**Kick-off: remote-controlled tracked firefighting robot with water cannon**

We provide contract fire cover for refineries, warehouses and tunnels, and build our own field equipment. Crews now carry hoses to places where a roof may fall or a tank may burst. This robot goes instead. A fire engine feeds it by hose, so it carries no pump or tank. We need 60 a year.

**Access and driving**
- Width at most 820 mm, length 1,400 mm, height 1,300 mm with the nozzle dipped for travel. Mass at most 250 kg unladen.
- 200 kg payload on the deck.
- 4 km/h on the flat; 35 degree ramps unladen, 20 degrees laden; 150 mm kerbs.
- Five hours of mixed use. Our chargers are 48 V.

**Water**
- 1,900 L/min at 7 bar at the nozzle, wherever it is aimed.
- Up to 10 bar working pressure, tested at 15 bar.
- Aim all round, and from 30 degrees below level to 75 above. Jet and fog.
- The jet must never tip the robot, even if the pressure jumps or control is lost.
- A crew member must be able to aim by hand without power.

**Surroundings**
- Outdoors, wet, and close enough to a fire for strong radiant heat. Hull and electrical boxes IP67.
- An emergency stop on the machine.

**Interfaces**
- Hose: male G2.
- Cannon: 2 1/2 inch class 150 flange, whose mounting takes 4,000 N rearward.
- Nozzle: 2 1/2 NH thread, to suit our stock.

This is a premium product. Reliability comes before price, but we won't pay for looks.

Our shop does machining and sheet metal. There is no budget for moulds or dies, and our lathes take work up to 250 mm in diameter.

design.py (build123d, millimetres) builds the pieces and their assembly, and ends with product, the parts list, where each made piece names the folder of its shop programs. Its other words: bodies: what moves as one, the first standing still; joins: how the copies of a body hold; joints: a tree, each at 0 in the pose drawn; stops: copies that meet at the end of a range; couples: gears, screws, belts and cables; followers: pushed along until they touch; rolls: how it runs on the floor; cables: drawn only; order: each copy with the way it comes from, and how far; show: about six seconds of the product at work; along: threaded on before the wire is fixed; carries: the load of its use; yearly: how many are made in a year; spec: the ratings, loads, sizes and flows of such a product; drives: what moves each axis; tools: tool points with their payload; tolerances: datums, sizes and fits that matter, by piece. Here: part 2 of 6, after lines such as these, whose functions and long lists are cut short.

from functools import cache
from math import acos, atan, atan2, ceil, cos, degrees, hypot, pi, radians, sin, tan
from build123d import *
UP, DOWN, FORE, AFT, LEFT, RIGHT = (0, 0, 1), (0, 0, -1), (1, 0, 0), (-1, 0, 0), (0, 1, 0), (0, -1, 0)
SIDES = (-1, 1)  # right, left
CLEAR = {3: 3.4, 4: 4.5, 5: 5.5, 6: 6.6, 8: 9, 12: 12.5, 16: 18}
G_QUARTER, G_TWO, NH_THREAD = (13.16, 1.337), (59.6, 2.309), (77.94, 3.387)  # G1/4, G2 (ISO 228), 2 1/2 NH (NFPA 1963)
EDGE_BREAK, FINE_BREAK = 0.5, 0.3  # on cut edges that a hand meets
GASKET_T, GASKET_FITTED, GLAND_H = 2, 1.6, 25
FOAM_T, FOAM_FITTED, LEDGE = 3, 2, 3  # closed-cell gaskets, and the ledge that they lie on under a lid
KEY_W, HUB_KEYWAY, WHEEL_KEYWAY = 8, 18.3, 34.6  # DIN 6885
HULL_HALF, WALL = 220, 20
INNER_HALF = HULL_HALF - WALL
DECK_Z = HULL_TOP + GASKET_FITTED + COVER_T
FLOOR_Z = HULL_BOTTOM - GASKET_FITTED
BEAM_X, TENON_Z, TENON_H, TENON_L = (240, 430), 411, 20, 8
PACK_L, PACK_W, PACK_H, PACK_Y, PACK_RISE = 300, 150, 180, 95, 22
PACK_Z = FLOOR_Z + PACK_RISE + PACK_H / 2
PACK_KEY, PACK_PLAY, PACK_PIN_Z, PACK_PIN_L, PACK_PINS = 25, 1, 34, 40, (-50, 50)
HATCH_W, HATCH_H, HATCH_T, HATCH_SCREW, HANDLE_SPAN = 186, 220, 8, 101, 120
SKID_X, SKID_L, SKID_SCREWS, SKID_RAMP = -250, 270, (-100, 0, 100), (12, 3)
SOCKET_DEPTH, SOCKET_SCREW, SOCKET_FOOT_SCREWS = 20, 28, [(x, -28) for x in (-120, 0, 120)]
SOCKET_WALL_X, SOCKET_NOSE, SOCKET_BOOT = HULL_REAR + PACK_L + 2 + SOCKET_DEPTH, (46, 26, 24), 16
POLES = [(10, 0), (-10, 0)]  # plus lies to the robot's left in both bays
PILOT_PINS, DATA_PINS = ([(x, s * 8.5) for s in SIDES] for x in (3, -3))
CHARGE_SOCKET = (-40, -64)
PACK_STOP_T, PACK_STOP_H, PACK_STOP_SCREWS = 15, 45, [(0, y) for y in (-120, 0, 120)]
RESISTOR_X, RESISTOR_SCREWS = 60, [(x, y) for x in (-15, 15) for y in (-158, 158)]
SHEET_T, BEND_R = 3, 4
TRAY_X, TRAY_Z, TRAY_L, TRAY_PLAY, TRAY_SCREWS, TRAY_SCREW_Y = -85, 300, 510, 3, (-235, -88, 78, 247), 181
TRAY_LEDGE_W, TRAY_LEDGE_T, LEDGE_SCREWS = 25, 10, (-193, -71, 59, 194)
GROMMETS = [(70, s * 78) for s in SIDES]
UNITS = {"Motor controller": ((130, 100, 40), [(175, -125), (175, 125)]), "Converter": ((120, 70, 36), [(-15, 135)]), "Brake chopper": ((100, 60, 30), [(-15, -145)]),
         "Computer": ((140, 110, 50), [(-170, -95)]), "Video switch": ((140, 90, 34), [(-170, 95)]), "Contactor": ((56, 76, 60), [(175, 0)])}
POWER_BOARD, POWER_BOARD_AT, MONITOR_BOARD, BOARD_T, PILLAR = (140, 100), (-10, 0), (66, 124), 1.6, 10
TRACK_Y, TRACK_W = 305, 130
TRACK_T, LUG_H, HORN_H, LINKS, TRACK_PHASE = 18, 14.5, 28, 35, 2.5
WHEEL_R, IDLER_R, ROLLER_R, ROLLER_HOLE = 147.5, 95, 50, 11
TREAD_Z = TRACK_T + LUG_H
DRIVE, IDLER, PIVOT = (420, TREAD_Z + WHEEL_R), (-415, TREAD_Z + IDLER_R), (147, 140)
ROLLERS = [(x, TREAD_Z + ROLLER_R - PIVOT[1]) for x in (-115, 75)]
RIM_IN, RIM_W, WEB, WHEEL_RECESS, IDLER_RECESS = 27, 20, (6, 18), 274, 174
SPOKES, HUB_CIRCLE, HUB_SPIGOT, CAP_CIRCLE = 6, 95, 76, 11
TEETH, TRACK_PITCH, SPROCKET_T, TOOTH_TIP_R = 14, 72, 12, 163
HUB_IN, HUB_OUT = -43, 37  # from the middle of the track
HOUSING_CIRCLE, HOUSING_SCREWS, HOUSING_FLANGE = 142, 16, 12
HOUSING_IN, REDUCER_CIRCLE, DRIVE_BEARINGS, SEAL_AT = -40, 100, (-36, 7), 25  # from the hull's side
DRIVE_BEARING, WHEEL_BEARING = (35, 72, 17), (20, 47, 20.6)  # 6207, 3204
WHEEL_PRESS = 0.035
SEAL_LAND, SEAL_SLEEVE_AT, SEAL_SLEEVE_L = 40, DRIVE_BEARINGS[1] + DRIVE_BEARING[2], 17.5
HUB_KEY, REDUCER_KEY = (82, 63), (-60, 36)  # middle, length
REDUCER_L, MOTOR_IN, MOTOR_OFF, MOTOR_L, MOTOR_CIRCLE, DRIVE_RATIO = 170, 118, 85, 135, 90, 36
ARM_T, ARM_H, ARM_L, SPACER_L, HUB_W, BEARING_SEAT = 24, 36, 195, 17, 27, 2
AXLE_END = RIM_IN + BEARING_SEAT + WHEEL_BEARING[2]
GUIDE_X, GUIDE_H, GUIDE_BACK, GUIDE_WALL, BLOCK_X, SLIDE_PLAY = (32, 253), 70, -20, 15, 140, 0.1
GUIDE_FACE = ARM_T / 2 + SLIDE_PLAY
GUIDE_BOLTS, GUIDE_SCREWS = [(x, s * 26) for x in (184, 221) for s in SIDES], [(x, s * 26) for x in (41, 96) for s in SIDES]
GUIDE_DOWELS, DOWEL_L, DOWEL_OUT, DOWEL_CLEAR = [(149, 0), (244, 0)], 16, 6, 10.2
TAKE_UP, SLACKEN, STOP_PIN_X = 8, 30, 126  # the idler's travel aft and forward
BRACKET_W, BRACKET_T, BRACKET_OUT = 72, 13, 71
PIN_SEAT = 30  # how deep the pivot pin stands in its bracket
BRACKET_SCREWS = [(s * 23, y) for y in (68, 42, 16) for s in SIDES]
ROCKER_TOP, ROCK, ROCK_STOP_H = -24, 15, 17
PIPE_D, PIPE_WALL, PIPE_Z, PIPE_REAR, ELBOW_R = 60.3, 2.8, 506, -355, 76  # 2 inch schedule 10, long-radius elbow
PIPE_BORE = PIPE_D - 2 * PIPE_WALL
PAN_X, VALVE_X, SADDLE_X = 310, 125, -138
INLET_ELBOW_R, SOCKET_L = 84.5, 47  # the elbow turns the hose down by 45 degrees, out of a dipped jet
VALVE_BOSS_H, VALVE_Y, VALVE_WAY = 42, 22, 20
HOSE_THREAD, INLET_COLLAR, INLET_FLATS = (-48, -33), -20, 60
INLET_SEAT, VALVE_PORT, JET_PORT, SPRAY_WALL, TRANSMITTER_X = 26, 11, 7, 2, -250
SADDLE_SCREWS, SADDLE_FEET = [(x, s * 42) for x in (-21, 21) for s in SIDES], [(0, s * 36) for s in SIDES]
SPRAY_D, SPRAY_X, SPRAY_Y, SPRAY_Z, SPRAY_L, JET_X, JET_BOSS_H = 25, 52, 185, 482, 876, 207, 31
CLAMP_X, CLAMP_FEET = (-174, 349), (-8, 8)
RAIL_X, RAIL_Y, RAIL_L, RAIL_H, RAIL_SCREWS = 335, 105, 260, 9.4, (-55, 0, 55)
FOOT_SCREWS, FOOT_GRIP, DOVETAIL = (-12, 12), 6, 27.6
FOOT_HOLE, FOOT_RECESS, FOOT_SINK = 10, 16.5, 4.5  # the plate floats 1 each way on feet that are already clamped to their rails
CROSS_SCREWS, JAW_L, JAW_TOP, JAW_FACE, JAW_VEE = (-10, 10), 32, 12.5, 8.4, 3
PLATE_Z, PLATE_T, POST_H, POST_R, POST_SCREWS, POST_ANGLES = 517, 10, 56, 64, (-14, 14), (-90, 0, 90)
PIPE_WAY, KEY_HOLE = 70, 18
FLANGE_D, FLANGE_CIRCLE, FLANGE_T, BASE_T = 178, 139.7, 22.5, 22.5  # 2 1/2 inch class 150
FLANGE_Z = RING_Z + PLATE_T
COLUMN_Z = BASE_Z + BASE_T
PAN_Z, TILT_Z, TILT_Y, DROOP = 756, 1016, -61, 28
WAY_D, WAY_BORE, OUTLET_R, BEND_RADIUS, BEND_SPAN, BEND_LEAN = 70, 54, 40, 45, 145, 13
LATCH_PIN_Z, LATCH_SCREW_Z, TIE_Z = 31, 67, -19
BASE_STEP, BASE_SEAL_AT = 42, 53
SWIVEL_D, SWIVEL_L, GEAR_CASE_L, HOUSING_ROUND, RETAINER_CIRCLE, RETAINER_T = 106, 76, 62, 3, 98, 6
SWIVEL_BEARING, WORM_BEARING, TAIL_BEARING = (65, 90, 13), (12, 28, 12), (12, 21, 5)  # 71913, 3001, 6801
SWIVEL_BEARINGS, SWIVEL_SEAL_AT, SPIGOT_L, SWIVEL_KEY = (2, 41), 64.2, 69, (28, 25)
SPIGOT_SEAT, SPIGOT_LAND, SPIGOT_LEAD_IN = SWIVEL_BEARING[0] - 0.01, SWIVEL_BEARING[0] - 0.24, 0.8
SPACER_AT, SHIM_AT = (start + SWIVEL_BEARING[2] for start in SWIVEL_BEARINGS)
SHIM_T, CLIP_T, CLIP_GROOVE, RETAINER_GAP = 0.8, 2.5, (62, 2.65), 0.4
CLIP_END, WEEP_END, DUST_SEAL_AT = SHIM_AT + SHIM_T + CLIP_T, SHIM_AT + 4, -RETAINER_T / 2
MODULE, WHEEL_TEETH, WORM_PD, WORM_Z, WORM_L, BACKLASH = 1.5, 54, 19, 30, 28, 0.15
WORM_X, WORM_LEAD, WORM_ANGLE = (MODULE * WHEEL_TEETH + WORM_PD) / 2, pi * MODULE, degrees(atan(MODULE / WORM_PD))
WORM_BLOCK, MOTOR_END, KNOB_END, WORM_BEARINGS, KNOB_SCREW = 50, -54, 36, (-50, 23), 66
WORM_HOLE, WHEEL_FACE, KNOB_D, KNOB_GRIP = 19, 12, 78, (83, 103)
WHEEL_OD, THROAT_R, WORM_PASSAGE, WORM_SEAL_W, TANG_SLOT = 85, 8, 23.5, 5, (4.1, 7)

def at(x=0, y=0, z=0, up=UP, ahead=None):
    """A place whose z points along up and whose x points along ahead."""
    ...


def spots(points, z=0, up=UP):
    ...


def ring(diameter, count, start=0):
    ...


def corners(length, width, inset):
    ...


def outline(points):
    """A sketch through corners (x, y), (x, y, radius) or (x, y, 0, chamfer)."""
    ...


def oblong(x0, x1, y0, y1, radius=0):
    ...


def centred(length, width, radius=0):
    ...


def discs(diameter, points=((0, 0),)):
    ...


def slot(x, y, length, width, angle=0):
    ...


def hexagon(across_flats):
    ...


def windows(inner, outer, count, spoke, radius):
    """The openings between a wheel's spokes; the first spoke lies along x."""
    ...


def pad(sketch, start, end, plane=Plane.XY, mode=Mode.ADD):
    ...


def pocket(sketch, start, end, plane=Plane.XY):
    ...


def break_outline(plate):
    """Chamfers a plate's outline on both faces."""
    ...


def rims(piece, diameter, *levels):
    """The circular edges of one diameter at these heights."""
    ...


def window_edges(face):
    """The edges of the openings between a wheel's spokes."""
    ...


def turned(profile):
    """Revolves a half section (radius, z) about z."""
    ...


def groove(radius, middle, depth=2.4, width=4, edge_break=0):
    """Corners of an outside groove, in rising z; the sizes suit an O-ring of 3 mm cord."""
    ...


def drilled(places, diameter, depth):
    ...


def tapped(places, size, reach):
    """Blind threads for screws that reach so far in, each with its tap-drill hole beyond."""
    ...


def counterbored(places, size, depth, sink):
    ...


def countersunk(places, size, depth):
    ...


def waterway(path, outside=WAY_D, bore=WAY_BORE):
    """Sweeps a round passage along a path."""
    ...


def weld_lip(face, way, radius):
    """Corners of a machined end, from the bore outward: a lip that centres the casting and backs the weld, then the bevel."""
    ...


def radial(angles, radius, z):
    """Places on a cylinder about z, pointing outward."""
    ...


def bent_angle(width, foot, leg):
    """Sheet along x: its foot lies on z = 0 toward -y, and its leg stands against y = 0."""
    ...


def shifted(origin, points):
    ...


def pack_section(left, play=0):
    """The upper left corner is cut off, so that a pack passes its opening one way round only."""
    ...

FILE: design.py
def make_service_port():
    with BuildPart() as port:
        turned([(0, -26), (8, -26), (8, 0), (14, 0), (14, 4), (12, 4), (12, 6), (14, 6), (14, 22, 2), (0, 22)])
    return port.part


# ---------------------------------------------------------------- batteries and electronics


def make_hatch():
    with BuildPart() as hatch:
        pad(centred(HATCH_W, HATCH_H + 6, 12), 0, HATCH_T)
        break_outline(hatch)
        pocket(discs(CLEAR[6], [(0, s * HATCH_SCREW) for s in SIDES]), 0, HATCH_T)
        countersunk([at(0, s * HANDLE_SPAN / 2, 0, DOWN) for s in SIDES], 6, HATCH_T)
    return hatch.part


def make_hatch_gasket():
    """Its middle bar seals the handle's screws and presses the pack against its stop."""
    with BuildPart() as gasket:
        pad(centred(HATCH_W, HATCH_H, 12), 0, FOAM_T)
        for s in SIDES:
            pocket(Pos(s * 43, 0) * centred(56, 170, 8), 0, FOAM_T)
        pocket(discs(7, [(0, s * HATCH_SCREW) for s in SIDES]), 0, FOAM_T)
    return gasket.part


def make_handle():
    outer, inner = HANDLE_SPAN / 2 + 9, HANDLE_SPAN / 2 - 9
    with BuildPart() as handle:
        pad(outline([(-outer, 0), (-inner, 0), (-inner, 30, 8), (inner, 30, 8), (inner, 0), (outer, 0), (outer, 42, 14), (-outer, 42, 14)]), -10, 10, Plane.YZ)
        drilled([at(0, s * HANDLE_SPAN / 2, 0, DOWN) for s in SIDES], 6, 14)
    return handle.part


def make_hand_screw():
    with BuildPart() as screw:
        turned([(0, -20), (3, -20, 0, 0.6), (3, 0), (7, 0), (7, 12), (16, 14), (16, 24, 2), (0, 24)])
        pocket(discs(10, ring(36, 6)), 12, 24)
    return screw.part


def make_battery():
    """Along z from its rear face, with a bar handle and a charging socket, which lies on the cells' side of its ideal diode.
    Its pins stand in a well. The two short pilot pins make last and break first: the poles are dead until the socket bridges them."""
    length, width, depth = SOCKET_NOSE
    with BuildPart() as pack:
        pad(pack_section(1), 0, PACK_L)
        pocket(centred(112, 80, 10), 0, 48)
        pad(discs(16, [(0, 9)]), -56, 56, Plane.YZ)
        pocket(slot(0, 0, length + 1, width + 1), PACK_L - depth + 1, PACK_L)
        for diameter, pins, sunk in ((8, POLES, 2), (1.5, DATA_PINS, 6), (1.5, PILOT_PINS, 11)):
            pad(discs(diameter, pins), PACK_L - depth + 1, PACK_L - sunk)
        pocket(Pos(*CHARGE_SOCKET) * (discs(26) - discs(18)), 0, 14)
        pocket(discs(3, shifted(CHARGE_SOCKET, ring(9, 3))), 0, 12)
        with Locations(*[at(x, FLOOR_Z + PACK_PIN_Z - PACK_Z, PACK_L) for x in PACK_PINS]):
            CounterSinkHole(5.3, 7.5, PACK_PIN_L - PACK_STOP_T + 2, 40)
    return pack.part


def make_battery_skid():
    """At each end its bed has a ramp and its guide a flare of 14 degrees, which lead the pack in from the sill."""
    end, (run, rise), side = SKID_L / 2, SKID_RAMP, 10.3
    half = [(end, 0), (end, PACK_RISE - rise), (end - run, PACK_RISE), (end - run - 8, PACK_RISE, 5.5), (end - run - 8, 40)]
    bed = [(end, -12), (end, 17), (end - run - 2, 17), (end - run - 2, side + 1.5 * rise), (end - 2.5 * run - 2, side)]
    with BuildPart() as skid:
        pad(outline(half + [(-x, *rest) for x, *rest in half[::-1]]), -17, 12, Plane.XZ)
        pocket(outline(bed + [(-x, y) for x, y in bed[::-1]]), PACK_RISE, 40)
        counterbored([at(x, 0, PACK_RISE) for x in SKID_SCREWS], 5, PACK_RISE, 8)
    return skid.part


def pack_pins():
    """Two pins a pack lead it onto its socket and hold it down, so that the contacts carry no load."""
    return [at(PACK_STOP_T / 2, s * PACK_Y + y, PACK_PIN_Z, FORE) for s in SIDES for y in PACK_PINS]


def make_pack_stop():
    with BuildPart() as stop:
        pad(centred(PACK_STOP_T, 320), 0, PACK_STOP_H)
        pocket(discs(CLEAR[5], PACK_STOP_SCREWS), 0, PACK_STOP_H)
        drilled(pack_pins(), 10, PACK_STOP_T)
    return stop.part


def make_socket_wall():
    height = PACK_Z - FLOOR_Z
    with BuildPart() as wall:
        bent_angle(290, 42, height + 28)
        drilled(spots(SOCKET_FOOT_SCREWS, SHEET_T), CLEAR[5], SHEET_T)
        drilled([at(s * PACK_Y, 0, height, LEFT) for s in SIDES], 40, SHEET_T)
        drilled([at(s * PACK_Y + k * SOCKET_SCREW, 0, height, LEFT) for s in SIDES for k in SIDES], CLEAR[4], SHEET_T)
    return wall.part


def make_battery_socket():
    """Its contacts lie 5 deep in an insulating nose, out of a finger's reach (IP2X), and a boot covers their leads."""
    length, width, depth = SOCKET_NOSE
    with BuildPart() as socket:
        pad(centred(70, 42, 4), 0, SOCKET_DEPTH)
        pad(slot(0, 0, length, width), SOCKET_DEPTH, SOCKET_DEPTH + depth)
        chamfer(socket.edges().group_by(Axis.Z)[-1], 2.5)
        pad(discs(38), -SOCKET_BOOT, 0)
        pocket(discs(8.6, POLES), -SOCKET_BOOT, SOCKET_DEPTH + depth)
        pocket(discs(11, POLES), 0, SOCKET_DEPTH + depth - 5)
        pocket(discs(2.2, PILOT_PINS + DATA_PINS), -SOCKET_BOOT, SOCKET_DEPTH + depth)
        pocket(discs(3.5, PILOT_PINS + DATA_PINS), 0, SOCKET_DEPTH + depth - 5)
        drilled([at(s * SOCKET_SCREW, 0, 0, DOWN) for s in SIDES], 4, 9)
    return socket.part


def make_socket_contact(pin, outside):
    end = SOCKET_DEPTH + SOCKET_NOSE[2] - 5
    with BuildPart() as contact:
        turned([(0, 0), (outside / 2, 0), (outside / 2, end), (pin / 2, end, 0, 0.5), (pin / 2, end - 17), (0, end - 17)])
    return contact.part


def make_brake_resistor():
    """The floor is its heat sink."""
    with BuildPart() as resistor:
        pad(centred(50, 335, 4), 0, 3)
        pad(centred(60, 295), 0, 30)
        for x in (-20, -10, 0, 10, 20):
            pocket(Pos(x, 0) * centred(4, 295), 28, 30)
        pocket(discs(CLEAR[5], RESISTOR_SCREWS), 0, 3)
    return resistor.part


def unit_feet(name):
    (length, width, _), _ = UNITS[name]
    return corners(length, width, 8)


def make_tray_ledge():
    """z from the hull's wall; either face may be its top."""
    with BuildPart() as ledge:
        pad(centred(TRAY_L, TRAY_LEDGE_T), 0, TRAY_LEDGE_W)
        pocket(discs(CLEAR[5], [(x, 0) for x in LEDGE_SCREWS]), 0, TRAY_LEDGE_W)
        drilled([at(x, TRAY_LEDGE_T / 2, INNER_HALF - TRAY_SCREW_Y, LEFT) for x in TRAY_SCREWS], 5, TRAY_LEDGE_T)
    return ledge.part


def make_tray():
    """It lies on two ledges; its flanges only stiffen it, and stand clear of the hull's walls."""
    outer, inner = INNER_HALF - TRAY_PLAY, INNER_HALF - TRAY_PLAY - SHEET_T
    half = [(outer, 0, BEND_R + SHEET_T), (outer, 35), (inner, 35), (inner, SHEET_T, BEND_R)]
    with BuildPart() as tray:
        pad(outline(half + [(-y, *rest) for y, *rest in half[::-1]]), -TRAY_L / 2, TRAY_L / 2, Plane.YZ)
        pocket(discs(6.2, [(x, s * TRAY_SCREW_Y) for x in TRAY_SCREWS for s in SIDES]), 0, SHEET_T)
        pocket(discs(CLEAR[4], [foot for name, (_, places) in UNITS.items() for place in places for foot in shifted(place, unit_feet(name))]), 0, SHEET_T)
        pocket(discs(CLEAR[3], shifted(POWER_BOARD_AT, board_holes(POWER_BOARD))), 0, SHEET_T)
        pocket(discs(30, GROMMETS), 0, SHEET_T)
    return tray.part


def make_grommet():
    with BuildPart() as grommet:
        turned([(12, -2), (18, -2), (18, 0), (15, 0), (15, SHEET_T), (18, SHEET_T), (18, SHEET_T + 2), (12, SHEET_T + 2)])
    return grommet.part


def make_finned_unit(name):
    (length, width, height), _ = UNITS[name]
    with BuildPart() as unit:
        pad(centred(length, width, 4), 0, height)
        with BuildSketch(Plane.XY.offset(height)):
            with GridLocations(0, 10, 1, width // 10 - 1):
                Rectangle(length - 40, 6)
        extrude(amount=-8, mode=Mode.SUBTRACT)
        drilled(spots(unit_feet(name), 0, DOWN), 4, 9)
    return unit.part


def make_contactor():
    (length, width, height), _ = UNITS["Contactor"]
    with BuildPart() as contactor:
        pad(centred(length, width, 6), 0, 12)
        pad(discs(52), 12, height)
        pad(discs(8, [(-14, 0), (14, 0)]), height, height + 12)
        drilled(spots(unit_feet("Contactor"), 0, DOWN), 4, 9)
    return contactor.part


def board_holes(size):
    return corners(*size, 5)


def make_power_board():
    with BuildPart() as board:
        pad(centred(*POWER_BOARD), 0, BOARD_T)
        pocket(discs(3.2, board_holes(POWER_BOARD)), 0, BOARD_T)
    return board.part


def make_monitor_board():
    with BuildPart() as board:
        pad(centred(*MONITOR_BOARD), 0, BOARD_T)
        pocket(discs(3.2, board_holes(MONITOR_BOARD)), 0, BOARD_T)
    return board.part


# ---------------------------------------------------------------- tracks and drives


def track_places(offset):
    """One place a link on the track's inner face, z pointing outward; offset in links. The cords lie on the sprocket's pitch circle, and are 35 x 72 long."""
    span, cord = DRIVE[0] - IDLER[0], TEETH * TRACK_PITCH / (2 * pi) - WHEEL_R
    slope = 2 * atan((WHEEL_R - IDLER_R) / span)
    front, rear = (pi + slope) * (WHEEL_R + cord), (pi - slope) * (IDLER_R + cord)
    length, places = front + rear + 2 * span, []
    for link in range(LINKS):
        run = radians(TRACK_PHASE) * (WHEEL_R + cord) + (link + offset) * length / LINKS
        if run < front + span:
            (x, z), radius, turn, straight = DRIVE, WHEEL_R, min(run, front) / (WHEEL_R + cord), max(run - front, 0)
        else:
            run -= front + span
            (x, z), radius, turn, straight = IDLER, IDLER_R, pi + slope + min(run, rear) / (IDLER_R + cord), max(run - rear, 0)
        places.append(at(x, 0, z, (sin(turn), 0, -cos(turn)), (cos(turn), 0, sin(turn))) * Pos(straight, 0, radius))
    return places


def track_loop(extra):
    slope = 2 * atan((WHEEL_R - IDLER_R) / (DRIVE[0] - IDLER[0]))

    def rim(centre, radius, turn):
        return centre[0] + (radius + extra) * sin(turn), centre[1] - (radius + extra) * cos(turn)

    with BuildSketch() as loop:
        with BuildLine():
            front = ThreePointArc(*[rim(DRIVE, WHEEL_R, turn) for turn in (0, pi / 2, pi + slope)])
            rear = ThreePointArc(*[rim(IDLER, IDLER_R, turn) for turn in (pi + slope, 1.5 * pi, 0)])
            Line(front @ 1, rear @ 0)
            Line(rear @ 1, front @ 0)
        make_face()
    return loop.sketch


def track_link():
    """A tread lug with the two guide horns under it, and three ribs on each edge."""
    with BuildPart() as link:
        loft([Plane.XY.offset(TRACK_T - 3) * centred(44, TRACK_W - 2), Plane.XY.offset(TREAD_Z) * centred(16, TRACK_W - 44)])
        for s in SIDES:
            loft([Pos(0, s * 19.5, 0.5) * centred(32, 12), Pos(0, s * 19.5, -HORN_H) * centred(18, 8)])
        for x in (-7, 0, 7):
            pad(Pos(x, 0) * centred(2.5, TRACK_W), 2, TRACK_T - 3.5)
    return link.part


def make_track():
    with BuildPart() as track:
        pad(track_loop(TRACK_T), 0.8 - TRACK_W / 2, TRACK_W / 2 - 0.8, Plane.XZ)
        pocket(track_loop(0), -TRACK_W / 2, TRACK_W / 2, Plane.XZ)
        for s in SIDES:  # the mould's line round each edge
            pocket(track_loop(10) - track_loop(8), s * TRACK_W / 2 - 1.8, s * TRACK_W / 2 + 1.8, Plane.XZ)
        link = track_link()
        with Locations(*track_places(0)):
            add(link)
        with Locations(*[place * Pos(0, 0, TRACK_T) for place in track_places(0.5)[1::7]]):  # the joints between the mould's segments
            Box(1.5, TRACK_W - 2, 1.2)
        with Locations(*track_places(0.5)):
            Box(32, SPROCKET_T + 6, 2 * TRACK_T + 2, mode=Mode.SUBTRACT)
        pocket(Pos(DRIVE[0], 0) * centred(40, TRACK_W), -1, 0)  # the lug under the drive wheel lies flat on the ground
    return track.part


def make_drive_wheel():
    with BuildPart() as wheel:
        pad(discs(2 * WHEEL_R), 0, RIM_W)
        chamfer(wheel.edges().filter_by(GeomType.CIRCLE), 2)
        pocket(discs(WHEEL_RECESS), 0, WEB[0])
        pocket(discs(WHEEL_RECESS), WEB[1], RIM_W)
        chamfer(rims(wheel, WHEEL_RECESS, 0, RIM_W), EDGE_BREAK)
        pocket(windows(58, 127, SPOKES, 19, 12), 0, RIM_W)
        chamfer(window_edges(wheel.faces().filter_by(Axis.Z).sort_by(Axis.Z)[-2]), 2)
        chamfer(window_edges(wheel.faces().filter_by(Axis.Z).sort_by(Axis.Z)[1]), EDGE_BREAK)
        pocket(discs(HUB_SPIGOT), 0, RIM_W)
        chamfer(rims(wheel, HUB_SPIGOT, *WEB), EDGE_BREAK)
        pocket(discs(CLEAR[6], ring(HUB_CIRCLE, SPOKES)), 0, RIM_W)
    return wheel.part


def make_sprocket():
    root = WHEEL_R - 1
    with BuildPart() as sprocket:
        with BuildSketch():
            Circle(root)
            with PolarLocations(0, TEETH, TRACK_PHASE):
                Polygon((root - 3, -15), (TOOTH_TIP_R, -8), (TOOTH_TIP_R, 8), (root - 3, 15), align=None)
        extrude(amount=SPROCKET_T)
        pocket(windows(63, 129, SPOKES, 16, 12), 0, SPROCKET_T)
        pocket(discs(HUB_SPIGOT + 0.4), 0, SPROCKET_T)
        pocket(discs(CLEAR[6], ring(HUB_CIRCLE, SPOKES)), 0, SPROCKET_T)
    return sprocket.part


def make_hub():
    """z from the middle of the track."""
    spigot, inner, outer = HUB_SPIGOT / 2 - 0.04, -RIM_IN - WEB[0], -SPROCKET_T / 2
    with BuildPart() as hub:
        turned([(15, HUB_IN, 0, 0.5), (spigot, HUB_IN, 0, 1), (spigot, inner), (57, inner, 0, 1), (57, outer, 0, 1), (spigot, outer), (spigot, HUB_OUT, 0, 1), (15, HUB_OUT, 0, 0.5)])
        pocket(discs(6, ring(HUB_CIRCLE, SPOKES)), inner, outer)
        pocket(oblong(0, HUB_KEYWAY, -KEY_W / 2, KEY_W / 2), HUB_IN, HUB_OUT)
    return hub.part


def make_hub_spacer():
    length, bore = RIM_IN + WEB[0] - SPROCKET_T / 2, HUB_SPIGOT / 2 + 0.1
    with BuildPart() as spacer:
        turned([(bore, 0, 0, 0.5), (57, 0, 0, 1), (57, length, 0, 1), (bore, length, 0, 0.5)])
        pocket(discs(CLEAR[6], ring(HUB_CIRCLE, SPOKES)), 0, length)
    return spacer.part


def make_hub_cap():
    with BuildPart() as cap:
        turned([(0, 0), (37, 0, 0, 0.5), (37, 8, 0, 1), (34, 8), (12, 5), (0, 5)])
        pocket(discs(CLEAR[5], ring(CAP_CIRCLE, 3, 60)), 0, 5)
    return cap.part


def make_drive_shaft():
    """z from the hull's side; the bearings' seats are k6, and the outer bearing slips over the smaller seat of the seal's sleeve."""
    seat, neck = DRIVE_BEARING[0] / 2 + 0.005, DRIVE_BEARING[0] / 2 - 0.03
    inner, outer, shoulder, end = DRIVE_BEARINGS[0] + DRIVE_BEARING[2], DRIVE_BEARINGS[1], TRACK_Y - HULL_HALF + HUB_IN, TRACK_Y - HULL_HALF + HUB_OUT - 0.5
    with BuildPart() as shaft:
        turned([(0, -82), (14.99, -82, 0, 1), (14.99, -38), (seat, -38, 0, 1), (seat, inner), (21, inner, 0, 0.5), (21, outer, 0, 0.5), (seat, outer),
                (seat, SEAL_SLEEVE_AT - 0.5), (neck, SEAL_SLEEVE_AT), (neck, shoulder, 0, 0.5), (14.99, shoulder), (14.99, end, 0, 1), (0, end)])
        for middle, length in (HUB_KEY, REDUCER_KEY):
            pocket(slot(0, middle, length, KEY_W, 90), 11, 16, Plane.YZ)
        tapped(spots(ring(CAP_CIRCLE, 3, 60), end), 5, 10.5)
    return shaft.part


def make_seal_sleeve(stock=0):
    """The seal's hard, plunge-ground land (DIN 3760), with a lead-in of 20 degrees. stock: what is left for grinding."""
    bore, land = DRIVE_BEARING[0] / 2 - stock, SEAL_LAND / 2
    with BuildPart() as sleeve:
        turned([(bore, 0, 0, 0.3 + stock), (land + stock, 0, 0, 0.3 + stock), (land + stock, SEAL_SLEEVE_L - (1.4 + stock) / tan(radians(20))), (land - 1.4, SEAL_SLEEVE_L), (bore, SEAL_SLEEVE_L)])
    return sleeve.part


def make_bearing_housing():
    """z from the hull's side. Its mouth closes round the seal's sleeve, and keeps grit from the lips."""
    seat, shoulder, mouth = DRIVE_BEARING[1] / 2, SEAL_SLEEVE_AT, SEAL_LAND / 2 + 0.3
    with BuildPart() as housing:
        turned([(seat, HOUSING_IN, 0, 1), (59.97, HOUSING_IN, 0, 1), *groove(59.97, -10), (59.97, 0), (79, 0, 0, 0.5), (79, HOUSING_FLANGE, 0, 1), (42, HOUSING_FLANGE),
                (42, 36, 0, 7), (mouth, 36), (mouth, SEAL_AT + 8), (27.5, SEAL_AT + 8), (27.5, shoulder, 0, 0.8), (seat, shoulder)])
        pocket(discs(CLEAR[6], ring(HOUSING_CIRCLE, HOUSING_SCREWS)), 0, HOUSING_FLANGE)
        pocket(discs(CLEAR[8], ring(REDUCER_CIRCLE, 4, 45)), HOUSING_IN, HOUSING_FLANGE)
    return housing.part


def make_shaft_seal():
    lip = SEAL_LAND / 2
    with BuildPart() as seal:
        turned([(27.5, 0), (27.5, 8), (lip, 8), (lip, 7), (lip + 1, 5), (lip, 2), (lip, 1), (lip + 2.5, 1), (lip + 2.5, 6), (25.5, 6), (25.5, 0)])
    return seal.part


MOTOR_SEAT = at(-MOTOR_OFF, 0, -MOTOR_IN, AFT)


def make_reducer():
    """Its output face on z = 0, the motor's flange toward -x."""
    with BuildPart() as reducer:
        turned([(0, -REDUCER_L), (52, -REDUCER_L, 0, 3), (52, -72), (57.5, -72, 0, 2), (57.5, 0, 0, 1), (35.98, 0), (35.98, 3.8, 0, 0.5), (31, 3.8), (31, 0), (22.55, 0),
                (22.55, -29.95), (30.05, -29.95), (30.05, -50), (0, -50)])
        pad(centred(84, 84, 6), -MOTOR_OFF + 20, 0, Plane(MOTOR_SEAT))
        drilled([MOTOR_SEAT], 70, 4)
        drilled([MOTOR_SEAT], 30.1, MOTOR_OFF - 10)
        pocket(discs(38.1), -30.05, -19.95, Plane(MOTOR_SEAT))
        drilled([at()], 24.1, MOTOR_IN + 16)
        drilled(spots(ring(REDUCER_CIRCLE, 4, 45)), 8, 16)
        drilled([MOTOR_SEAT * place for place in spots(ring(MOTOR_CIRCLE, 4, 45))], 6, 14)
    return reducer.part


def make_reducer_output():
    with BuildPart() as output:
        turned([(0, -MOTOR_IN - 15), (12, -MOTOR_IN - 15), (12, -49.9), (30, -49.9), (30, -30), (22.5, -30), (22.5, 0), (15, 0, 0, 0.5), (15, -44), (0, -44)])
        pocket(oblong(0, HUB_KEYWAY, -KEY_W / 2, KEY_W / 2), -44, 0)
    return output.part


def make_reducer_input():
    with BuildPart() as pinion:
        turned([(0, 12.5 - MOTOR_OFF), (15, 12.5 - MOTOR_OFF, 0, 5), (15, -30), (19, -30), (19, -20), (15, -20), (15, -6), (9.5, -6, 0, 0.5), (9.5, -37), (0, -37)])
        pocket(oblong(0, 12.3, -3, 3), -37, -6)
    return pinion.part


def make_drive_motor():
    with BuildPart() as motor:
        pad(centred(80, 80, 6), 0, MOTOR_L)
        pocket(discs(22, ring(MOTOR_CIRCLE + 8, 4, 45)), 9, MOTOR_L)
        pocket(discs(CLEAR[6], ring(MOTOR_CIRCLE, 4, 45)), 0, 9)
        pad(discs(69.96), -3, 0)
        pocket(discs(19.1), -3, MOTOR_L)
        pocket(discs(46), 20, MOTOR_L - 20)
    return motor.part


def make_drive_rotor():
    with BuildPart() as rotor:
        turned([(0, -35), (9.5, -35, 0, 0.5), (9.5, 20.1), (22.5, 20.1), (22.5, MOTOR_L - 20.1), (9.5, MOTOR_L - 20.1), (9.5, MOTOR_L + 30), (0, MOTOR_L + 30)])
        pad(oblong(0, 12, -3, 3), -32, -8)
    return rotor.part


def make_drive_brake():
    with BuildPart() as brake:
        turned([(9.55, 0), (38, 0), (38, 38, 0, 2), (28, 38), (28, 58, 0, 3), (0, 58), (0, 31), (9.55, 31)])
    return brake.part


# ---------------------------------------------------------------- idlers and tensioners


def bearing_bore():
    """Corners of a wheel's bore from its outer face inward: circlip groove (DIN 472), seat and shoulder."""
    seat, clip = (WHEEL_BEARING[1] - WHEEL_PRESS) / 2, BEARING_SEAT + WHEEL_BEARING[2]
    return [(seat, HUB_W, 0, 0.5), (seat, clip + 1.85), (24.75, clip + 1.85), (24.75, clip), (seat, clip), (seat, BEARING_SEAT), (20.5, BEARING_SEAT), (20.5, 0)]


def idler_blank():
    with BuildPart() as blank:
        turned([(IDLER_R, 0, 0, 2), (IDLER_R, RIM_W, 0, 3), (31, RIM_W), (31, HUB_W, 0, 2), *bearing_bore()])
    return blank.part


def make_idler_wheel():
    with BuildPart() as wheel:
        add(idler_blank())
        pocket(discs(IDLER_RECESS) - discs(62), RIM_W - 2, RIM_W)
        chamfer(rims(wheel, IDLER_RECESS, RIM_W), EDGE_BREAK)
        pocket(windows(33, 83, 5, 14, 9), 0, RIM_W)
        chamfer(window_edges(wheel.faces().filter_by(Axis.Z).sort_by_distance((IDLER_R / 2, 0, RIM_W))[0]), 1.5)
        chamfer(window_edges(wheel.faces().sort_by(Axis.Z)[0]), EDGE_BREAK)
    return wheel.part


def make_roller():
    with BuildPart() as roller:
        turned([(ROLLER_R, 0, 0, 2), (ROLLER_R, HUB_W, 5), *bearing_bore()])
        drilled(spots(ring(70, 8, 22.5), HUB_W), ROLLER_HOLE, 18)
        chamfer(rims(roller, ROLLER_HOLE, HUB_W), EDGE_BREAK)
    return roller.part


def make_axle_spacer():
    with BuildPart() as spacer:
        turned([(10.1, 0), (13, 0, 0, 0.3), (13, SPACER_L, 0, 0.3), (10.1, SPACER_L, 0, 0.3)])
    return spacer.part


def axle(screws, size, reach):
    end = AXLE_END - 0.4
    with BuildPart() as shaft:
        turned([(0, -end), (9.995, -end, 0, 0.5), (9.995, end, 0, 0.5), (0, end)])
        tapped(spots(screws, end) + spots(screws, -end, DOWN), size, reach)
    return shaft.part


def make_idler_axle():
    return axle(ring(CAP_CIRCLE, 3, 60), 5, 10.6)


def make_roller_axle():
    return axle([(0, 0)], 8, 13.6)


def make_idler_cap():
    with BuildPart() as cap:
        turned([(0, 0), (14, 0, 0, 0.3), (14, 5, 0, 1), (0, 5)])
        pocket(discs(CLEAR[5], ring(CAP_CIRCLE, 3, 60)), 0, 5)
    return cap.part


def make_roller_cap():
    with BuildPart() as cap:
        turned([(0, 0), (14, 0, 0, 0.3), (14, 6, 0, 1.5), (0, 6)])
        countersunk([at(z=6)], 8, 6)
    return cap.part


def make_idler_arm():
    """x forward from the idler's axle, z from the middle of the track, as for the guide's pieces."""
    with BuildPart() as arm:
        pad(outline([(-ARM_H / 2, -ARM_H / 2, 17), (ARM_L, -ARM_H / 2, 2), (ARM_L, ARM_H / 2, 2), (-ARM_H / 2, ARM_H / 2, 17)]), -ARM_T / 2, ARM_T / 2)
        pocket(discs(20), -ARM_T / 2, ARM_T / 2)
        pocket(oblong(STOP_PIN_X + 8, ARM_L - 22, -12, 12, 5.5), -ARM_T / 2, ARM_T / 2)
        drilled([at(ARM_L, up=FORE)], 12, 22)
        drilled([at(STOP_PIN_X, 0, ARM_T / 2)], 6, ARM_T)
    return arm.part


def make_tensioner_guide():
    rear, front = GUIDE_X
    with BuildPart() as guide:
        pad(oblong(rear, front, -GUIDE_H / 2, GUIDE_H / 2, 4), GUIDE_BACK, GUIDE_FACE)
        pocket(oblong(0, front - GUIDE_WALL, -ARM_H / 2 - SLIDE_PLAY, ARM_H / 2 + SLIDE_PLAY, 6.5), -GUIDE_FACE, GUIDE_FACE)
        pocket(discs(30, [(rear, 0)]), GUIDE_BACK, GUIDE_FACE)
        pocket(discs(CLEAR[8], GUIDE_BOLTS), GUIDE_BACK, GUIDE_FACE)
        tapped(spots(GUIDE_SCREWS, GUIDE_FACE), 8, 13)
        drilled([at(front, up=FORE)], 12.2, GUIDE_WALL)
        drilled(spots(GUIDE_DOWELS, GUIDE_BACK, DOWN), DOWEL_CLEAR, DOWEL_OUT + 0.5)
    return guide.part


def make_tensioner_cover():
    rear, front = GUIDE_X
    with BuildPart() as cover:
        pad(oblong(rear, front, -GUIDE_H / 2, GUIDE_H / 2, 4), 0, 6)
        pocket(discs(30, [(rear, 0)]), 0, 6)
        pocket(oblong(113, 235, -10, 10, 5.5), 3.5, 6)
        pocket(oblong(165, 220, -7, 7, 3.5), 2.5, 6)
        for s in SIDES:
            pocket(Pos(0, s * 40) * oblong(135, front + 10, -10, 10, 5.5), 5, 6)
        pocket(slot(STOP_PIN_X + (SLACKEN - TAKE_UP) / 2, 0, TAKE_UP + SLACKEN + 6.1, 7), 0, 6)
        counterbored(spots(GUIDE_BOLTS + GUIDE_SCREWS, 6), 8, 6, 3)
    return cover.part

def block_dowels():
    """Shear pins, pressed into both faces of the block; they take the track's pull and the idler's moment if the bolts slip."""
    return spots(GUIDE_DOWELS, GUIDE_BACK) + spots(GUIDE_DOWELS, HULL_HALF - TRACK_Y, DOWN)


def make_tensioner_block():
    back = HULL_HALF - TRACK_Y
    with BuildPart() as block:
        pad(oblong(BLOCK_X, GUIDE_X[1], -GUIDE_H / 2, GUIDE_H / 2, 4), back, GUIDE_BACK)
        pocket(oblong(BLOCK_X + 19, GUIDE_X[1] - 19, -17, 17, 12), back, GUIDE_BACK)
        pocket(discs(CLEAR[8], GUIDE_BOLTS), back, GUIDE_BACK)
        drilled(block_dowels(), 10, DOWEL_L - DOWEL_OUT + 0.3)
    return block.part


def make_adjuster():
    """Along z from the collar's thrust face; M12 on both sides of the collar."""
    with BuildPart() as screw:
        turned([(0, -71), (6, -71, 0, 1.2), (6, -12), (4.7, -12), (4.7, -8), (10.5, -8, 0, 0.5), (10.5, 0, 0, 0.5), (6, 0), (6, 40.6), (4.6, 42), (4.6, 53), (0, 53)])
        pocket(discs(12) - hexagon(8), 43, 53)
    return screw.part


# ---------------------------------------------------------------- bogies


def make_bogie_bracket():
    """Around the pivot, z from the hull's side. A block on each side of the rocker's neck stops it."""
    with BuildPart() as bracket:
        pad(outline([(-22, 0), (82, 0), (82, BRACKET_T), (44, BRACKET_T, 20), (24, BRACKET_OUT, 8), (-22, BRACKET_OUT)]), -BRACKET_W / 2, BRACKET_W / 2, Plane.YZ)
        for s in SIDES:
            stop = Rot(0, 0, s * ROCK) * Pos(s * 36.5, ROCKER_TOP + 10) * centred(30, 20, 5)
            pad(stop & centred(BRACKET_W, BRACKET_W), BRACKET_OUT, BRACKET_OUT + ROCK_STOP_H)
        counterbored(spots(BRACKET_SCREWS, BRACKET_OUT), 8, BRACKET_OUT, BRACKET_OUT - BRACKET_T)
        drilled([at(z=BRACKET_OUT)], 20, PIN_SEAT)
        tapped([at(z=BRACKET_OUT - PIN_SEAT)], 8, 16)
    return bracket.part


def make_rocker():
    (rear, low), (front, _) = ROLLERS
    shape = [(-20, 20, 19), (20, 20, 19), (20, ROCKER_TOP, 6.5), (front - 15, ROCKER_TOP, 20), (front + 19, low + 12, 15), (front + 19, low - 19, 18), (front - 15, low - 19, 15),
             (front - 30, -53, 10), (rear + 30, -53, 10), (rear + 15, low - 19, 15), (rear - 19, low - 19, 18), (rear - 19, low + 12, 15), (rear + 15, ROCKER_TOP, 20), (-20, ROCKER_TOP, 6.5)]
    with BuildPart() as rocker:
        pad(outline(shape), -ARM_T / 2, ARM_T / 2)
        pocket(discs(24), -ARM_T / 2, ARM_T / 2)
        pocket(discs(20, ROLLERS), -ARM_T / 2, ARM_T / 2)
    return rocker.part


def make_pivot_bush():
    with BuildPart() as bush:
        turned([(10.02, -11, 0, 0.3), (12.025, -11, 0, 0.5), (12.025, 0), (15, 0), (15, 1.8), (10.02, 1.8, 0, 0.5)])
    return bush.part


def make_pivot_pin():
    """z from the middle of the track."""
    foot, neck = HULL_HALF + BRACKET_OUT - PIN_SEAT - TRACK_Y, ARM_T / 2 + 2
    with BuildPart() as pin:
        turned([(0, foot), (9.975, foot, 0, 1), (9.975, neck), (15, neck), (15, neck + 6, 0, 1.5), (0, neck + 6)])
        countersunk([at(z=neck + 6)], 8, neck + 6 - foot)
    return pin.part


# ---------------------------------------------------------------- pipework


def pipe_ports():
    """One up, for the spray valves; one to the left, for the pressure transmitter"""
    return [at(VALVE_X - PIPE_REAR), at(TRANSMITTER_X - PIPE_REAR, up=LEFT)]


def make_main_pipe():
    """Along x from its rear end."""
    length = PAN_X - ELBOW_R - PIPE_REAR
    with BuildPart() as pipe:
        pad(discs(PIPE_D), 0, length, Plane.YZ)
        pocket(discs(PIPE_BORE), 0, length, Plane.YZ)
        drilled([port * Pos(0, 0, PIPE_D / 2) for port in pipe_ports()], VALVE_PORT, 10)
    return pipe.part


def quarter_turn(radius):
    """From (-radius, 0, 0) along x to (0, 0, radius) along z."""
    with BuildLine(Plane.XZ) as path:
        JernArc((-radius, 0), (1, 0), radius, 90)
    return Wire(path.line.edges())


def make_pipe_elbow():
    with BuildPart() as elbow:
        waterway(quarter_turn(ELBOW_R), PIPE_D, PIPE_BORE)
    return elbow.part


def make_inlet_elbow():
    """From the main pipe's rear end, aft and down."""
    with BuildLine(Plane.XZ) as path:
        JernArc((0, 0), (-1, 0), INLET_ELBOW_R, 45)
    with BuildPart() as elbow:
        waterway(Wire(path.line.edges()), PIPE_D, PIPE_BORE)
    return elbow.part


def make_pipe_flange():
    neck = PIPE_Z + ELBOW_R - FLANGE_Z
    with BuildPart() as flange:
        turned([(PIPE_BORE / 2, neck), (PIPE_D / 2, neck), (33, 0), (FLANGE_D / 2, 0, 0, 1), (FLANGE_D / 2, FLANGE_T, 0, 1), (PIPE_BORE / 2, FLANGE_T)])
        pocket(discs(CLEAR[16], ring(FLANGE_CIRCLE, 4, 45)), 0, FLANGE_T)
    return flange.part


def make_flange_gasket():
    with BuildPart() as gasket:
        pad(discs(FLANGE_D - 2), 0, GASKET_T)
        pocket(discs(56), 0, GASKET_T)
        pocket(discs(16.4, ring(FLANGE_CIRCLE, 4, 45)), 0, GASKET_T)
    return gasket.part


def make_pipe_socket():
    """Along z from its mouth: G2 inside, then a neck that is welded to the elbow."""
    thread = G_TWO[0] / 2
    with BuildPart() as socket:
        turned([(thread, 0), (34.5, 0, 0, 1), (34.5, SOCKET_L - 10), (PIPE_D / 2, SOCKET_L), (PIPE_BORE / 2, SOCKET_L), (23.5, SOCKET_L - 12), (23.5, INLET_SEAT), (30.2, INLET_SEAT),
                (30.2, 20), (thread, 20)])
    return socket.part


def make_inlet():
    """G2 A (ISO 228) at both ends. The hose's swivel nut seals on the flat outer face; with the collar home, the inner nose squeezes a flat gasket."""
    thread, nose, (face, runout) = G_TWO[0] / 2, INLET_SEAT - GASKET_FITTED, HOSE_THREAD
    with BuildPart() as inlet:
        turned([(22.5, face, 0, 0.5), (thread, face, 0, 1.6), (thread, runout, 0, EDGE_BREAK), (27.8, runout), (27.8, runout + 5), (32.5, runout + 5, 0, EDGE_BREAK),
                (32.5, INLET_COLLAR, 0, 1.5), (27, INLET_COLLAR), (27, -5), (32.5, -5, 0, EDGE_BREAK), (32.5, 0, 0, EDGE_BREAK), (27.8, 0), (27.8, 5), (thread, 5),
                (thread, 19, 0, 1.6), (27.8, 19), (27.8, nose), (22.5, nose, 0, 0.5)])
        pocket(discs(70) - centred(INLET_FLATS, 70), runout, INLET_COLLAR)  # spanner flats
    return inlet.part


def make_pressure_transmitter():
    """G1/4, with its M12 plug on."""
    with BuildPart() as transmitter:
        turned([(0, -7.5), (G_QUARTER[0] / 2, -7.5), (G_QUARTER[0] / 2, 0), (9, 0), (9, 32, 0, 1), (6, 32), (6, 35), (7.5, 35), (7.5, 52), (4, 60), (0, 60)])
        pad(hexagon(19), 0, 8)
        pocket(discs(3.5), -7.5, 2)
    return transmitter.part


def boss_blank(pipe, height):
    with BuildPart() as blank:
        turned([(5.9, pipe / 2 - 7), (12, pipe / 2 - 7), (12, height, 0, 1), (G_QUARTER[0] / 2, height), (G_QUARTER[0] / 2, height - 10), (5.9, height - 10)])
    return blank.part


def branch_boss(pipe, height):
    """Coped to its pipe, which lies along x; G1/4 inside."""
    with BuildPart() as boss:
        add(boss_blank(pipe, height))
        pocket(discs(pipe), -15, 15, Plane.YZ)
    return boss.part


def make_valve_boss():
    return branch_boss(PIPE_D, VALVE_BOSS_H)


def make_jet_boss():
    return branch_boss(SPRAY_D, JET_BOSS_H)


def make_valve_body():
    plugs = [(0, s * VALVE_Y) for s in SIDES]
    with BuildPart() as valve:
        pad(discs(G_QUARTER[0]), -7.5, VALVE_WAY)
        pad(hexagon(19), 0, 6)
        pad(discs(20, [(0, VALVE_WAY)]), -40, 40, Plane.XZ)
        for start in (-48, 38):
            pad(Pos(0, VALVE_WAY) * hexagon(21), start, start + 10, Plane.XZ)
        pad(discs(24, plugs), VALVE_WAY - 13, VALVE_WAY + 14)
        pad(discs(14, plugs), VALVE_WAY + 14, VALVE_WAY + 31)
        pocket(discs(16.1, plugs), VALVE_WAY - 8.05, VALVE_WAY + 8.05)
        pocket(discs(8.1, plugs), VALVE_WAY, VALVE_WAY + 31)
        pocket(discs(7, [(0, VALVE_WAY)]), -48, 48, Plane.XZ)
        pocket(discs(8), -7.5, VALVE_WAY + 4)
    return valve.part


def make_valve_handle():
    with BuildPart() as handle:
        turned([(0, -8), (8, -8), (8, 8), (4, 8), (4, 31.2), (7, 31.2), (7, 40), (0, 40)])
        pad(outline([(-15, 33), (15, 33), (15, 45, 2), (6, 44), (4, 39), (-4, 39), (-6, 44), (-15, 45, 2)]), -3, 3, Plane.XZ)
        pocket(discs(7), -9, 9, Plane.YZ)
    return handle.part


def make_saddle():
    """Around the pipe's axis."""
    with BuildPart() as saddle:
        pad(centred(60, 100), DECK_Z - PIPE_Z, -1)
        pocket(discs(PIPE_D), -30, 30, Plane.YZ)
        tapped(spots(SADDLE_SCREWS, -1), 6, 10)
        tapped(spots(SADDLE_FEET, DECK_Z - PIPE_Z, DOWN), 8, 14)
    return saddle.part


def make_saddle_cap():
    with BuildPart() as cap:
        pad(outline([(-50, 1), (50, 1), (50, 14), (36, 14, 7.5), (22, 37, 20), (-22, 37, 20), (-36, 14, 7.5), (-50, 14)]), -30, 30, Plane.YZ)
        pocket(discs(PIPE_D), -30, 30, Plane.YZ)
        counterbored(spots(SADDLE_SCREWS, 20), 6, 20, 11)
    return cap.part


def spray_ports():
    """Two jets up, one outward, and the inlet inward."""
    return [at(-JET_X), at(JET_X), at(up=RIGHT), at(up=LEFT)]


def make_spray_rail():
    with BuildPart() as rail:
        pad(discs(SPRAY_D), -SPRAY_L / 2, SPRAY_L / 2, Plane.YZ)
        pocket(discs(SPRAY_D - 2 * SPRAY_WALL), -SPRAY_L / 2, SPRAY_L / 2, Plane.YZ)
        drilled([port * Pos(0, 0, SPRAY_D / 2) for port in spray_ports()], JET_PORT, 6)
    return rail.part


def make_rail_plug():
    with BuildPart() as plug:
        turned([(0, -10), (10.42, -10, 0, 0.5), (10.42, 0), (SPRAY_D / 2, 0), (SPRAY_D / 2, 5, 0, 1), (0, 5)])
    return plug.part


def make_spray_jet():
    with BuildPart() as jet:
        turned([(0, -7.5), (G_QUARTER[0] / 2, -7.5), (G_QUARTER[0] / 2, 0), (8.5, 0), (8.5, 12, 0, 2), (0, 12)])
        pad(hexagon(19), 0, 7)
        pocket(discs(7), -7.5, 8)
        pocket(discs(2), 8, 12)
    return jet.part


def make_hose_union():
    with BuildPart() as union:
        turned([(0, -7.5), (G_QUARTER[0] / 2, -7.5), (G_QUARTER[0] / 2, 0), (8, 0), (8, 20, 0, 1), (0, 20)])
        pad(hexagon(19), 0, 7)
        pocket(discs(7), -7.5, 20)
    return union.part


def make_rail_clamp():
    """Around the spray rail, which runs along z; y up."""
    foot = DECK_Z - SPRAY_Z
    with BuildPart() as clamp:
        pad(outline([(-14, foot), (14, foot), (14, -20, 8), (19, -10, 15), (19, 20, 15), (-19, 20, 15), (-19, -10, 15), (-14, -20, 8)]), -6, 6)
        pocket(discs(SPRAY_D + 0.2), -6, 6)
        tapped([at(x, foot, 0, RIGHT) for x in CLAMP_FEET], 5, 10)
        drilled([at(0, 20, 0, LEFT)], 5, 10)
    return clamp.part


# ---------------------------------------------------------------- pedestal


def make_deck_rail():
    """MIL-STD-1913: 21.2 wide, cross slots every 10."""
    half = [(7.8, 0), (7.8, 3.4), (10.6, 6.2), (10.6, 6.7), (7.9, RAIL_H)]
    with BuildPart() as rail:
        pad(outline(half + [(-y, z) for y, z in half[::-1]]), -RAIL_L / 2, RAIL_L / 2, Plane.YZ)
        with BuildSketch(Plane.XY.offset(RAIL_H)):
            with GridLocations(10, 0, RAIL_L // 10, 1):
                Rectangle(5.2, 22)
        extrude(amount=-3, mode=Mode.SUBTRACT)
        counterbored([at(x, 0, RAIL_H) for x in (*RAIL_SCREWS, *[x - RAIL_X for x in BEAM_X])], 6, RAIL_H, 6.2)
    return rail.part


def make_pedestal_foot(drilled_across=True):
    """z from the rail's top. Its fixed jaw takes one side of the MIL-STD-1913 rail; on the other, a lip mirrors the rail's flank for the loose jaw."""
    top, neck = PLATE_Z - DECK_Z - RAIL_H, DOVETAIL / 2 - FOOT_GRIP
    with BuildPart() as foot:
        pad(centred(48, 40, 8), -FOOT_GRIP, top)
        pocket(outline([(-20, -FOOT_GRIP), (neck, -FOOT_GRIP), (DOVETAIL / 2, 0), (-10.6, 0), (-10.6, DOVETAIL / 2 - 10.6), (-neck, FOOT_GRIP), (1 - neck, FOOT_GRIP),
                        (1 - neck, JAW_TOP + 0.5), (-20, JAW_TOP + 0.5)]), -24, 24, Plane.YZ)
        if drilled_across:
            drilled([at(x, -20, 0, RIGHT) for x in CROSS_SCREWS], CLEAR[5], 30)
            drilled([at(x, 20, 0, LEFT) for x in CROSS_SCREWS], 5, 10)
        tapped([at(x, 0, top) for x in FOOT_SCREWS], 8, 15)
    return foot.part


def make_foot_jaw(drilled_across=True):
    """Two cross screws draw its vee over rail and lip, which pulls the foot down tight; they lie in the rail's slots against the recoil."""
    root = JAW_FACE + JAW_VEE
    half = [(-JAW_FACE, DOVETAIL / 2 - JAW_FACE), (-root, DOVETAIL / 2 - root), (-root - 1, DOVETAIL / 2 - root)]
    with BuildPart() as jaw:
        pad(outline([(-JAW_FACE, -8.5), (-20, -8.5), (-20, JAW_TOP), (-JAW_FACE, JAW_TOP), *half, *[(y, -z) for y, z in half[::-1]]]), -JAW_L / 2, JAW_L / 2, Plane.YZ)
        if drilled_across:
            drilled([at(x, -20, 0, RIGHT) for x in CROSS_SCREWS], CLEAR[5], 12)
    return jaw.part


def post_places():
    return [Rot(0, 0, angle) * Pos(POST_R, 0) for angle in POST_ANGLES]


def foot_places():
    return [at(x - PAN_X, s * RAIL_Y, 0, ahead=(-s, 0, 0)) for s in SIDES for x in BEAM_X]


def make_pedestal_plate():
    half = [(-106, 35, 8), (-106, 128, 24), (-30, 128, 30), (-5, 112, 30), (55, 112, 30), (80, 128, 30), (152, 128, 24), (152, 70, 30), (125, 40, 30)]
    with BuildPart() as plate:
        pad(outline(half + [(x, -y, r) for x, y, r in half[::-1]] + [(0, -35), (0, 35)]), 0, PLATE_T)
        pocket(discs(PIPE_WAY), 0, PLATE_T)
        break_outline(plate)
        pocket(discs(KEY_HOLE, ring(FLANGE_CIRCLE, 4, 45)), 0, PLATE_T)  # for the flange bolts' key
        drilled([post * at(x, 0, PLATE_T) for post in post_places() for x in POST_SCREWS], CLEAR[8], PLATE_T)
        for diameter, depth in ((FOOT_HOLE, PLATE_T), (FOOT_RECESS, FOOT_SINK)):
            drilled([foot * at(x, 0, PLATE_T) for foot in foot_places() for x in FOOT_SCREWS], diameter, depth)
        chamfer(rims(plate, KEY_HOLE, PLATE_T) + rims(plate, FOOT_RECESS, PLATE_T), EDGE_BREAK)
    return plate.part


def make_pedestal_post():
    with BuildPart() as post:
        pad(centred(50, 16, 3), 0, POST_H)
        tapped([at(x, 0, z, way) for x in POST_SCREWS for z, way in ((0, DOWN), (POST_H, UP))], 8, 15)
    return post.part


def make_pedestal_ring():
    with BuildPart() as support:
        pad(discs(FLANGE_D), 0, PLATE_T)
        pocket(slot(-60, 0, 188, 68), 0, PLATE_T)
        pocket(discs(CLEAR[16], ring(FLANGE_CIRCLE, 4, 45)), 0, PLATE_T)
        countersunk([post * at(x, 0, PLATE_T) for post in post_places() for x in POST_SCREWS], 8, PLATE_T)
    return support.part


# ---------------------------------------------------------------- monitor


def make_monitor_base():
    """Its seal sits on a smaller step, and so passes the column's latch holes without touching them."""
    bore, step, top = WAY_BORE / 2, BASE_T + BASE_STEP, BASE_T + 60
    with BuildPart() as base:
        turned([(bore, 0), (FLANGE_D / 2, 0, 0, 1), (FLANGE_D / 2, BASE_T, 0, 1.5), (34.96, BASE_T), (34.96, step, 0, 1), (32.44, step),
                *groove(32.44, BASE_T + BASE_SEAL_AT), (32.44, top, 0, 1), (bore, top)])
        pocket(discs(CLEAR[16], ring(FLANGE_CIRCLE, 4, 45)), 0, BASE_T)
        drilled([at(s * 35, 0, BASE_T + LATCH_PIN_Z, (s, 0, 0)) for s in SIDES], DOWEL_CLEAR, 5)
    return base.part


def spigot_profile():
    """The male half of a swivel, z from the housing's mouth: shoulder, bearing seat, circlip groove (DIN 471) and seal groove."""
    seat, land, floor, start = SPIGOT_SEAT / 2, SPIGOT_LAND / 2, CLIP_GROOVE[0] / 2, CLIP_END - CLIP_GROOVE[1]
    return [(WAY_D / 2, SWIVEL_BEARINGS[0], 0, SPIGOT_LEAD_IN), (seat, SWIVEL_BEARINGS[0]), (seat, start), (floor, start), (floor, CLIP_END), (land, CLIP_END),
            *groove(land, SWIVEL_SEAL_AT, 2.3), (land, SPIGOT_L, 0, SPIGOT_LEAD_IN), (WAY_BORE / 2, SPIGOT_L)]


def spigot_keyway():
    """Its round ends lie beyond the square key, whose flank so bears over the whole width of the stop ring."""
    middle, length = SWIVEL_KEY
    pocket(slot(0, middle, length + KEY_W, KEY_W, 90), 29.4, 34, Plane.YZ)


def make_column():
    """Drops over the base's spigot, and is the pan swivel's fixed half. A cable tie rides in the groove of its neck."""
    foot = COLUMN_Z - PAN_Z
    with BuildPart() as column:
        turned([(WAY_BORE / 2, foot + 61), (32.5, foot + 61), (32.5, foot + BASE_STEP + 7), (35, foot + BASE_STEP), (35, foot, 0, 1.5), (42, foot, 0, 1), *groove(42, foot + 16, 0.5, 1.5, FINE_BREAK),
                (42, -38, 0, EDGE_BREAK), (39.2, -38), (39.2, TIE_Z - 0.2, 0, FINE_BREAK), (37.8, TIE_Z - 0.2), (37.8, TIE_Z + 5), (42, TIE_Z + 5, 0, EDGE_BREAK),
                (42, -7, 0, 0.5), (35, -7), *spigot_profile()])
        spigot_keyway()
        drilled([at(s * 42, 0, foot + LATCH_PIN_Z, (s, 0, 0)) for s in SIDES], DOWEL_CLEAR, 9)
        tapped([at(s * 42, 0, foot + LATCH_SCREW_Z, (s, 0, 0)) for s in SIDES], 5, 8)
    return column.part


def make_latch():
    """Its plain pin, pressed into a reamed blind hole, locks the column to the base."""
    with BuildPart() as latch:
        pad(outline([(38, -11), (55.5, -11, 5), (55.5, 11, 5), (38, 11)]), 20, 76)
        pocket(discs(84), 20, 76)
        drilled([at(38, 0, LATCH_PIN_Z, AFT)], 10, 14.5)
        counterbored([at(57, 0, LATCH_SCREW_Z, FORE)], 5, 20, 7)
    return latch.part


def make_tilt_spigot():
    with BuildPart() as spigot:
        turned([*weld_lip(OUTLET_R + TILT_Y, -1, WAY_D / 2), *spigot_profile()])
        spigot_keyway()
    return spigot.part


WORM_SEAT = at(WORM_X, 0, WORM_Z, LEFT)
# The seat of the bearing that takes the worm's thrust, the worm's passage, the seat of its tail bearing (M6) and that of its seal
WORM_BORES = [(WORM_BEARING[1], WORM_BEARINGS[0] + WORM_BEARING[2]), (WORM_PASSAGE, WORM_BEARINGS[1]), (TAIL_BEARING[1] - 0.01, WORM_BEARINGS[1] + TAIL_BEARING[2]), (WORM_HOLE, KNOB_END + 4)]


def drain(angle):
    """Lets out what weeps past the swivel's seal; its sill lies 1 below the bearing's face."""
    drilled(radial([angle], SWIVEL_D / 2, SHIM_AT + 1), 4, 13)
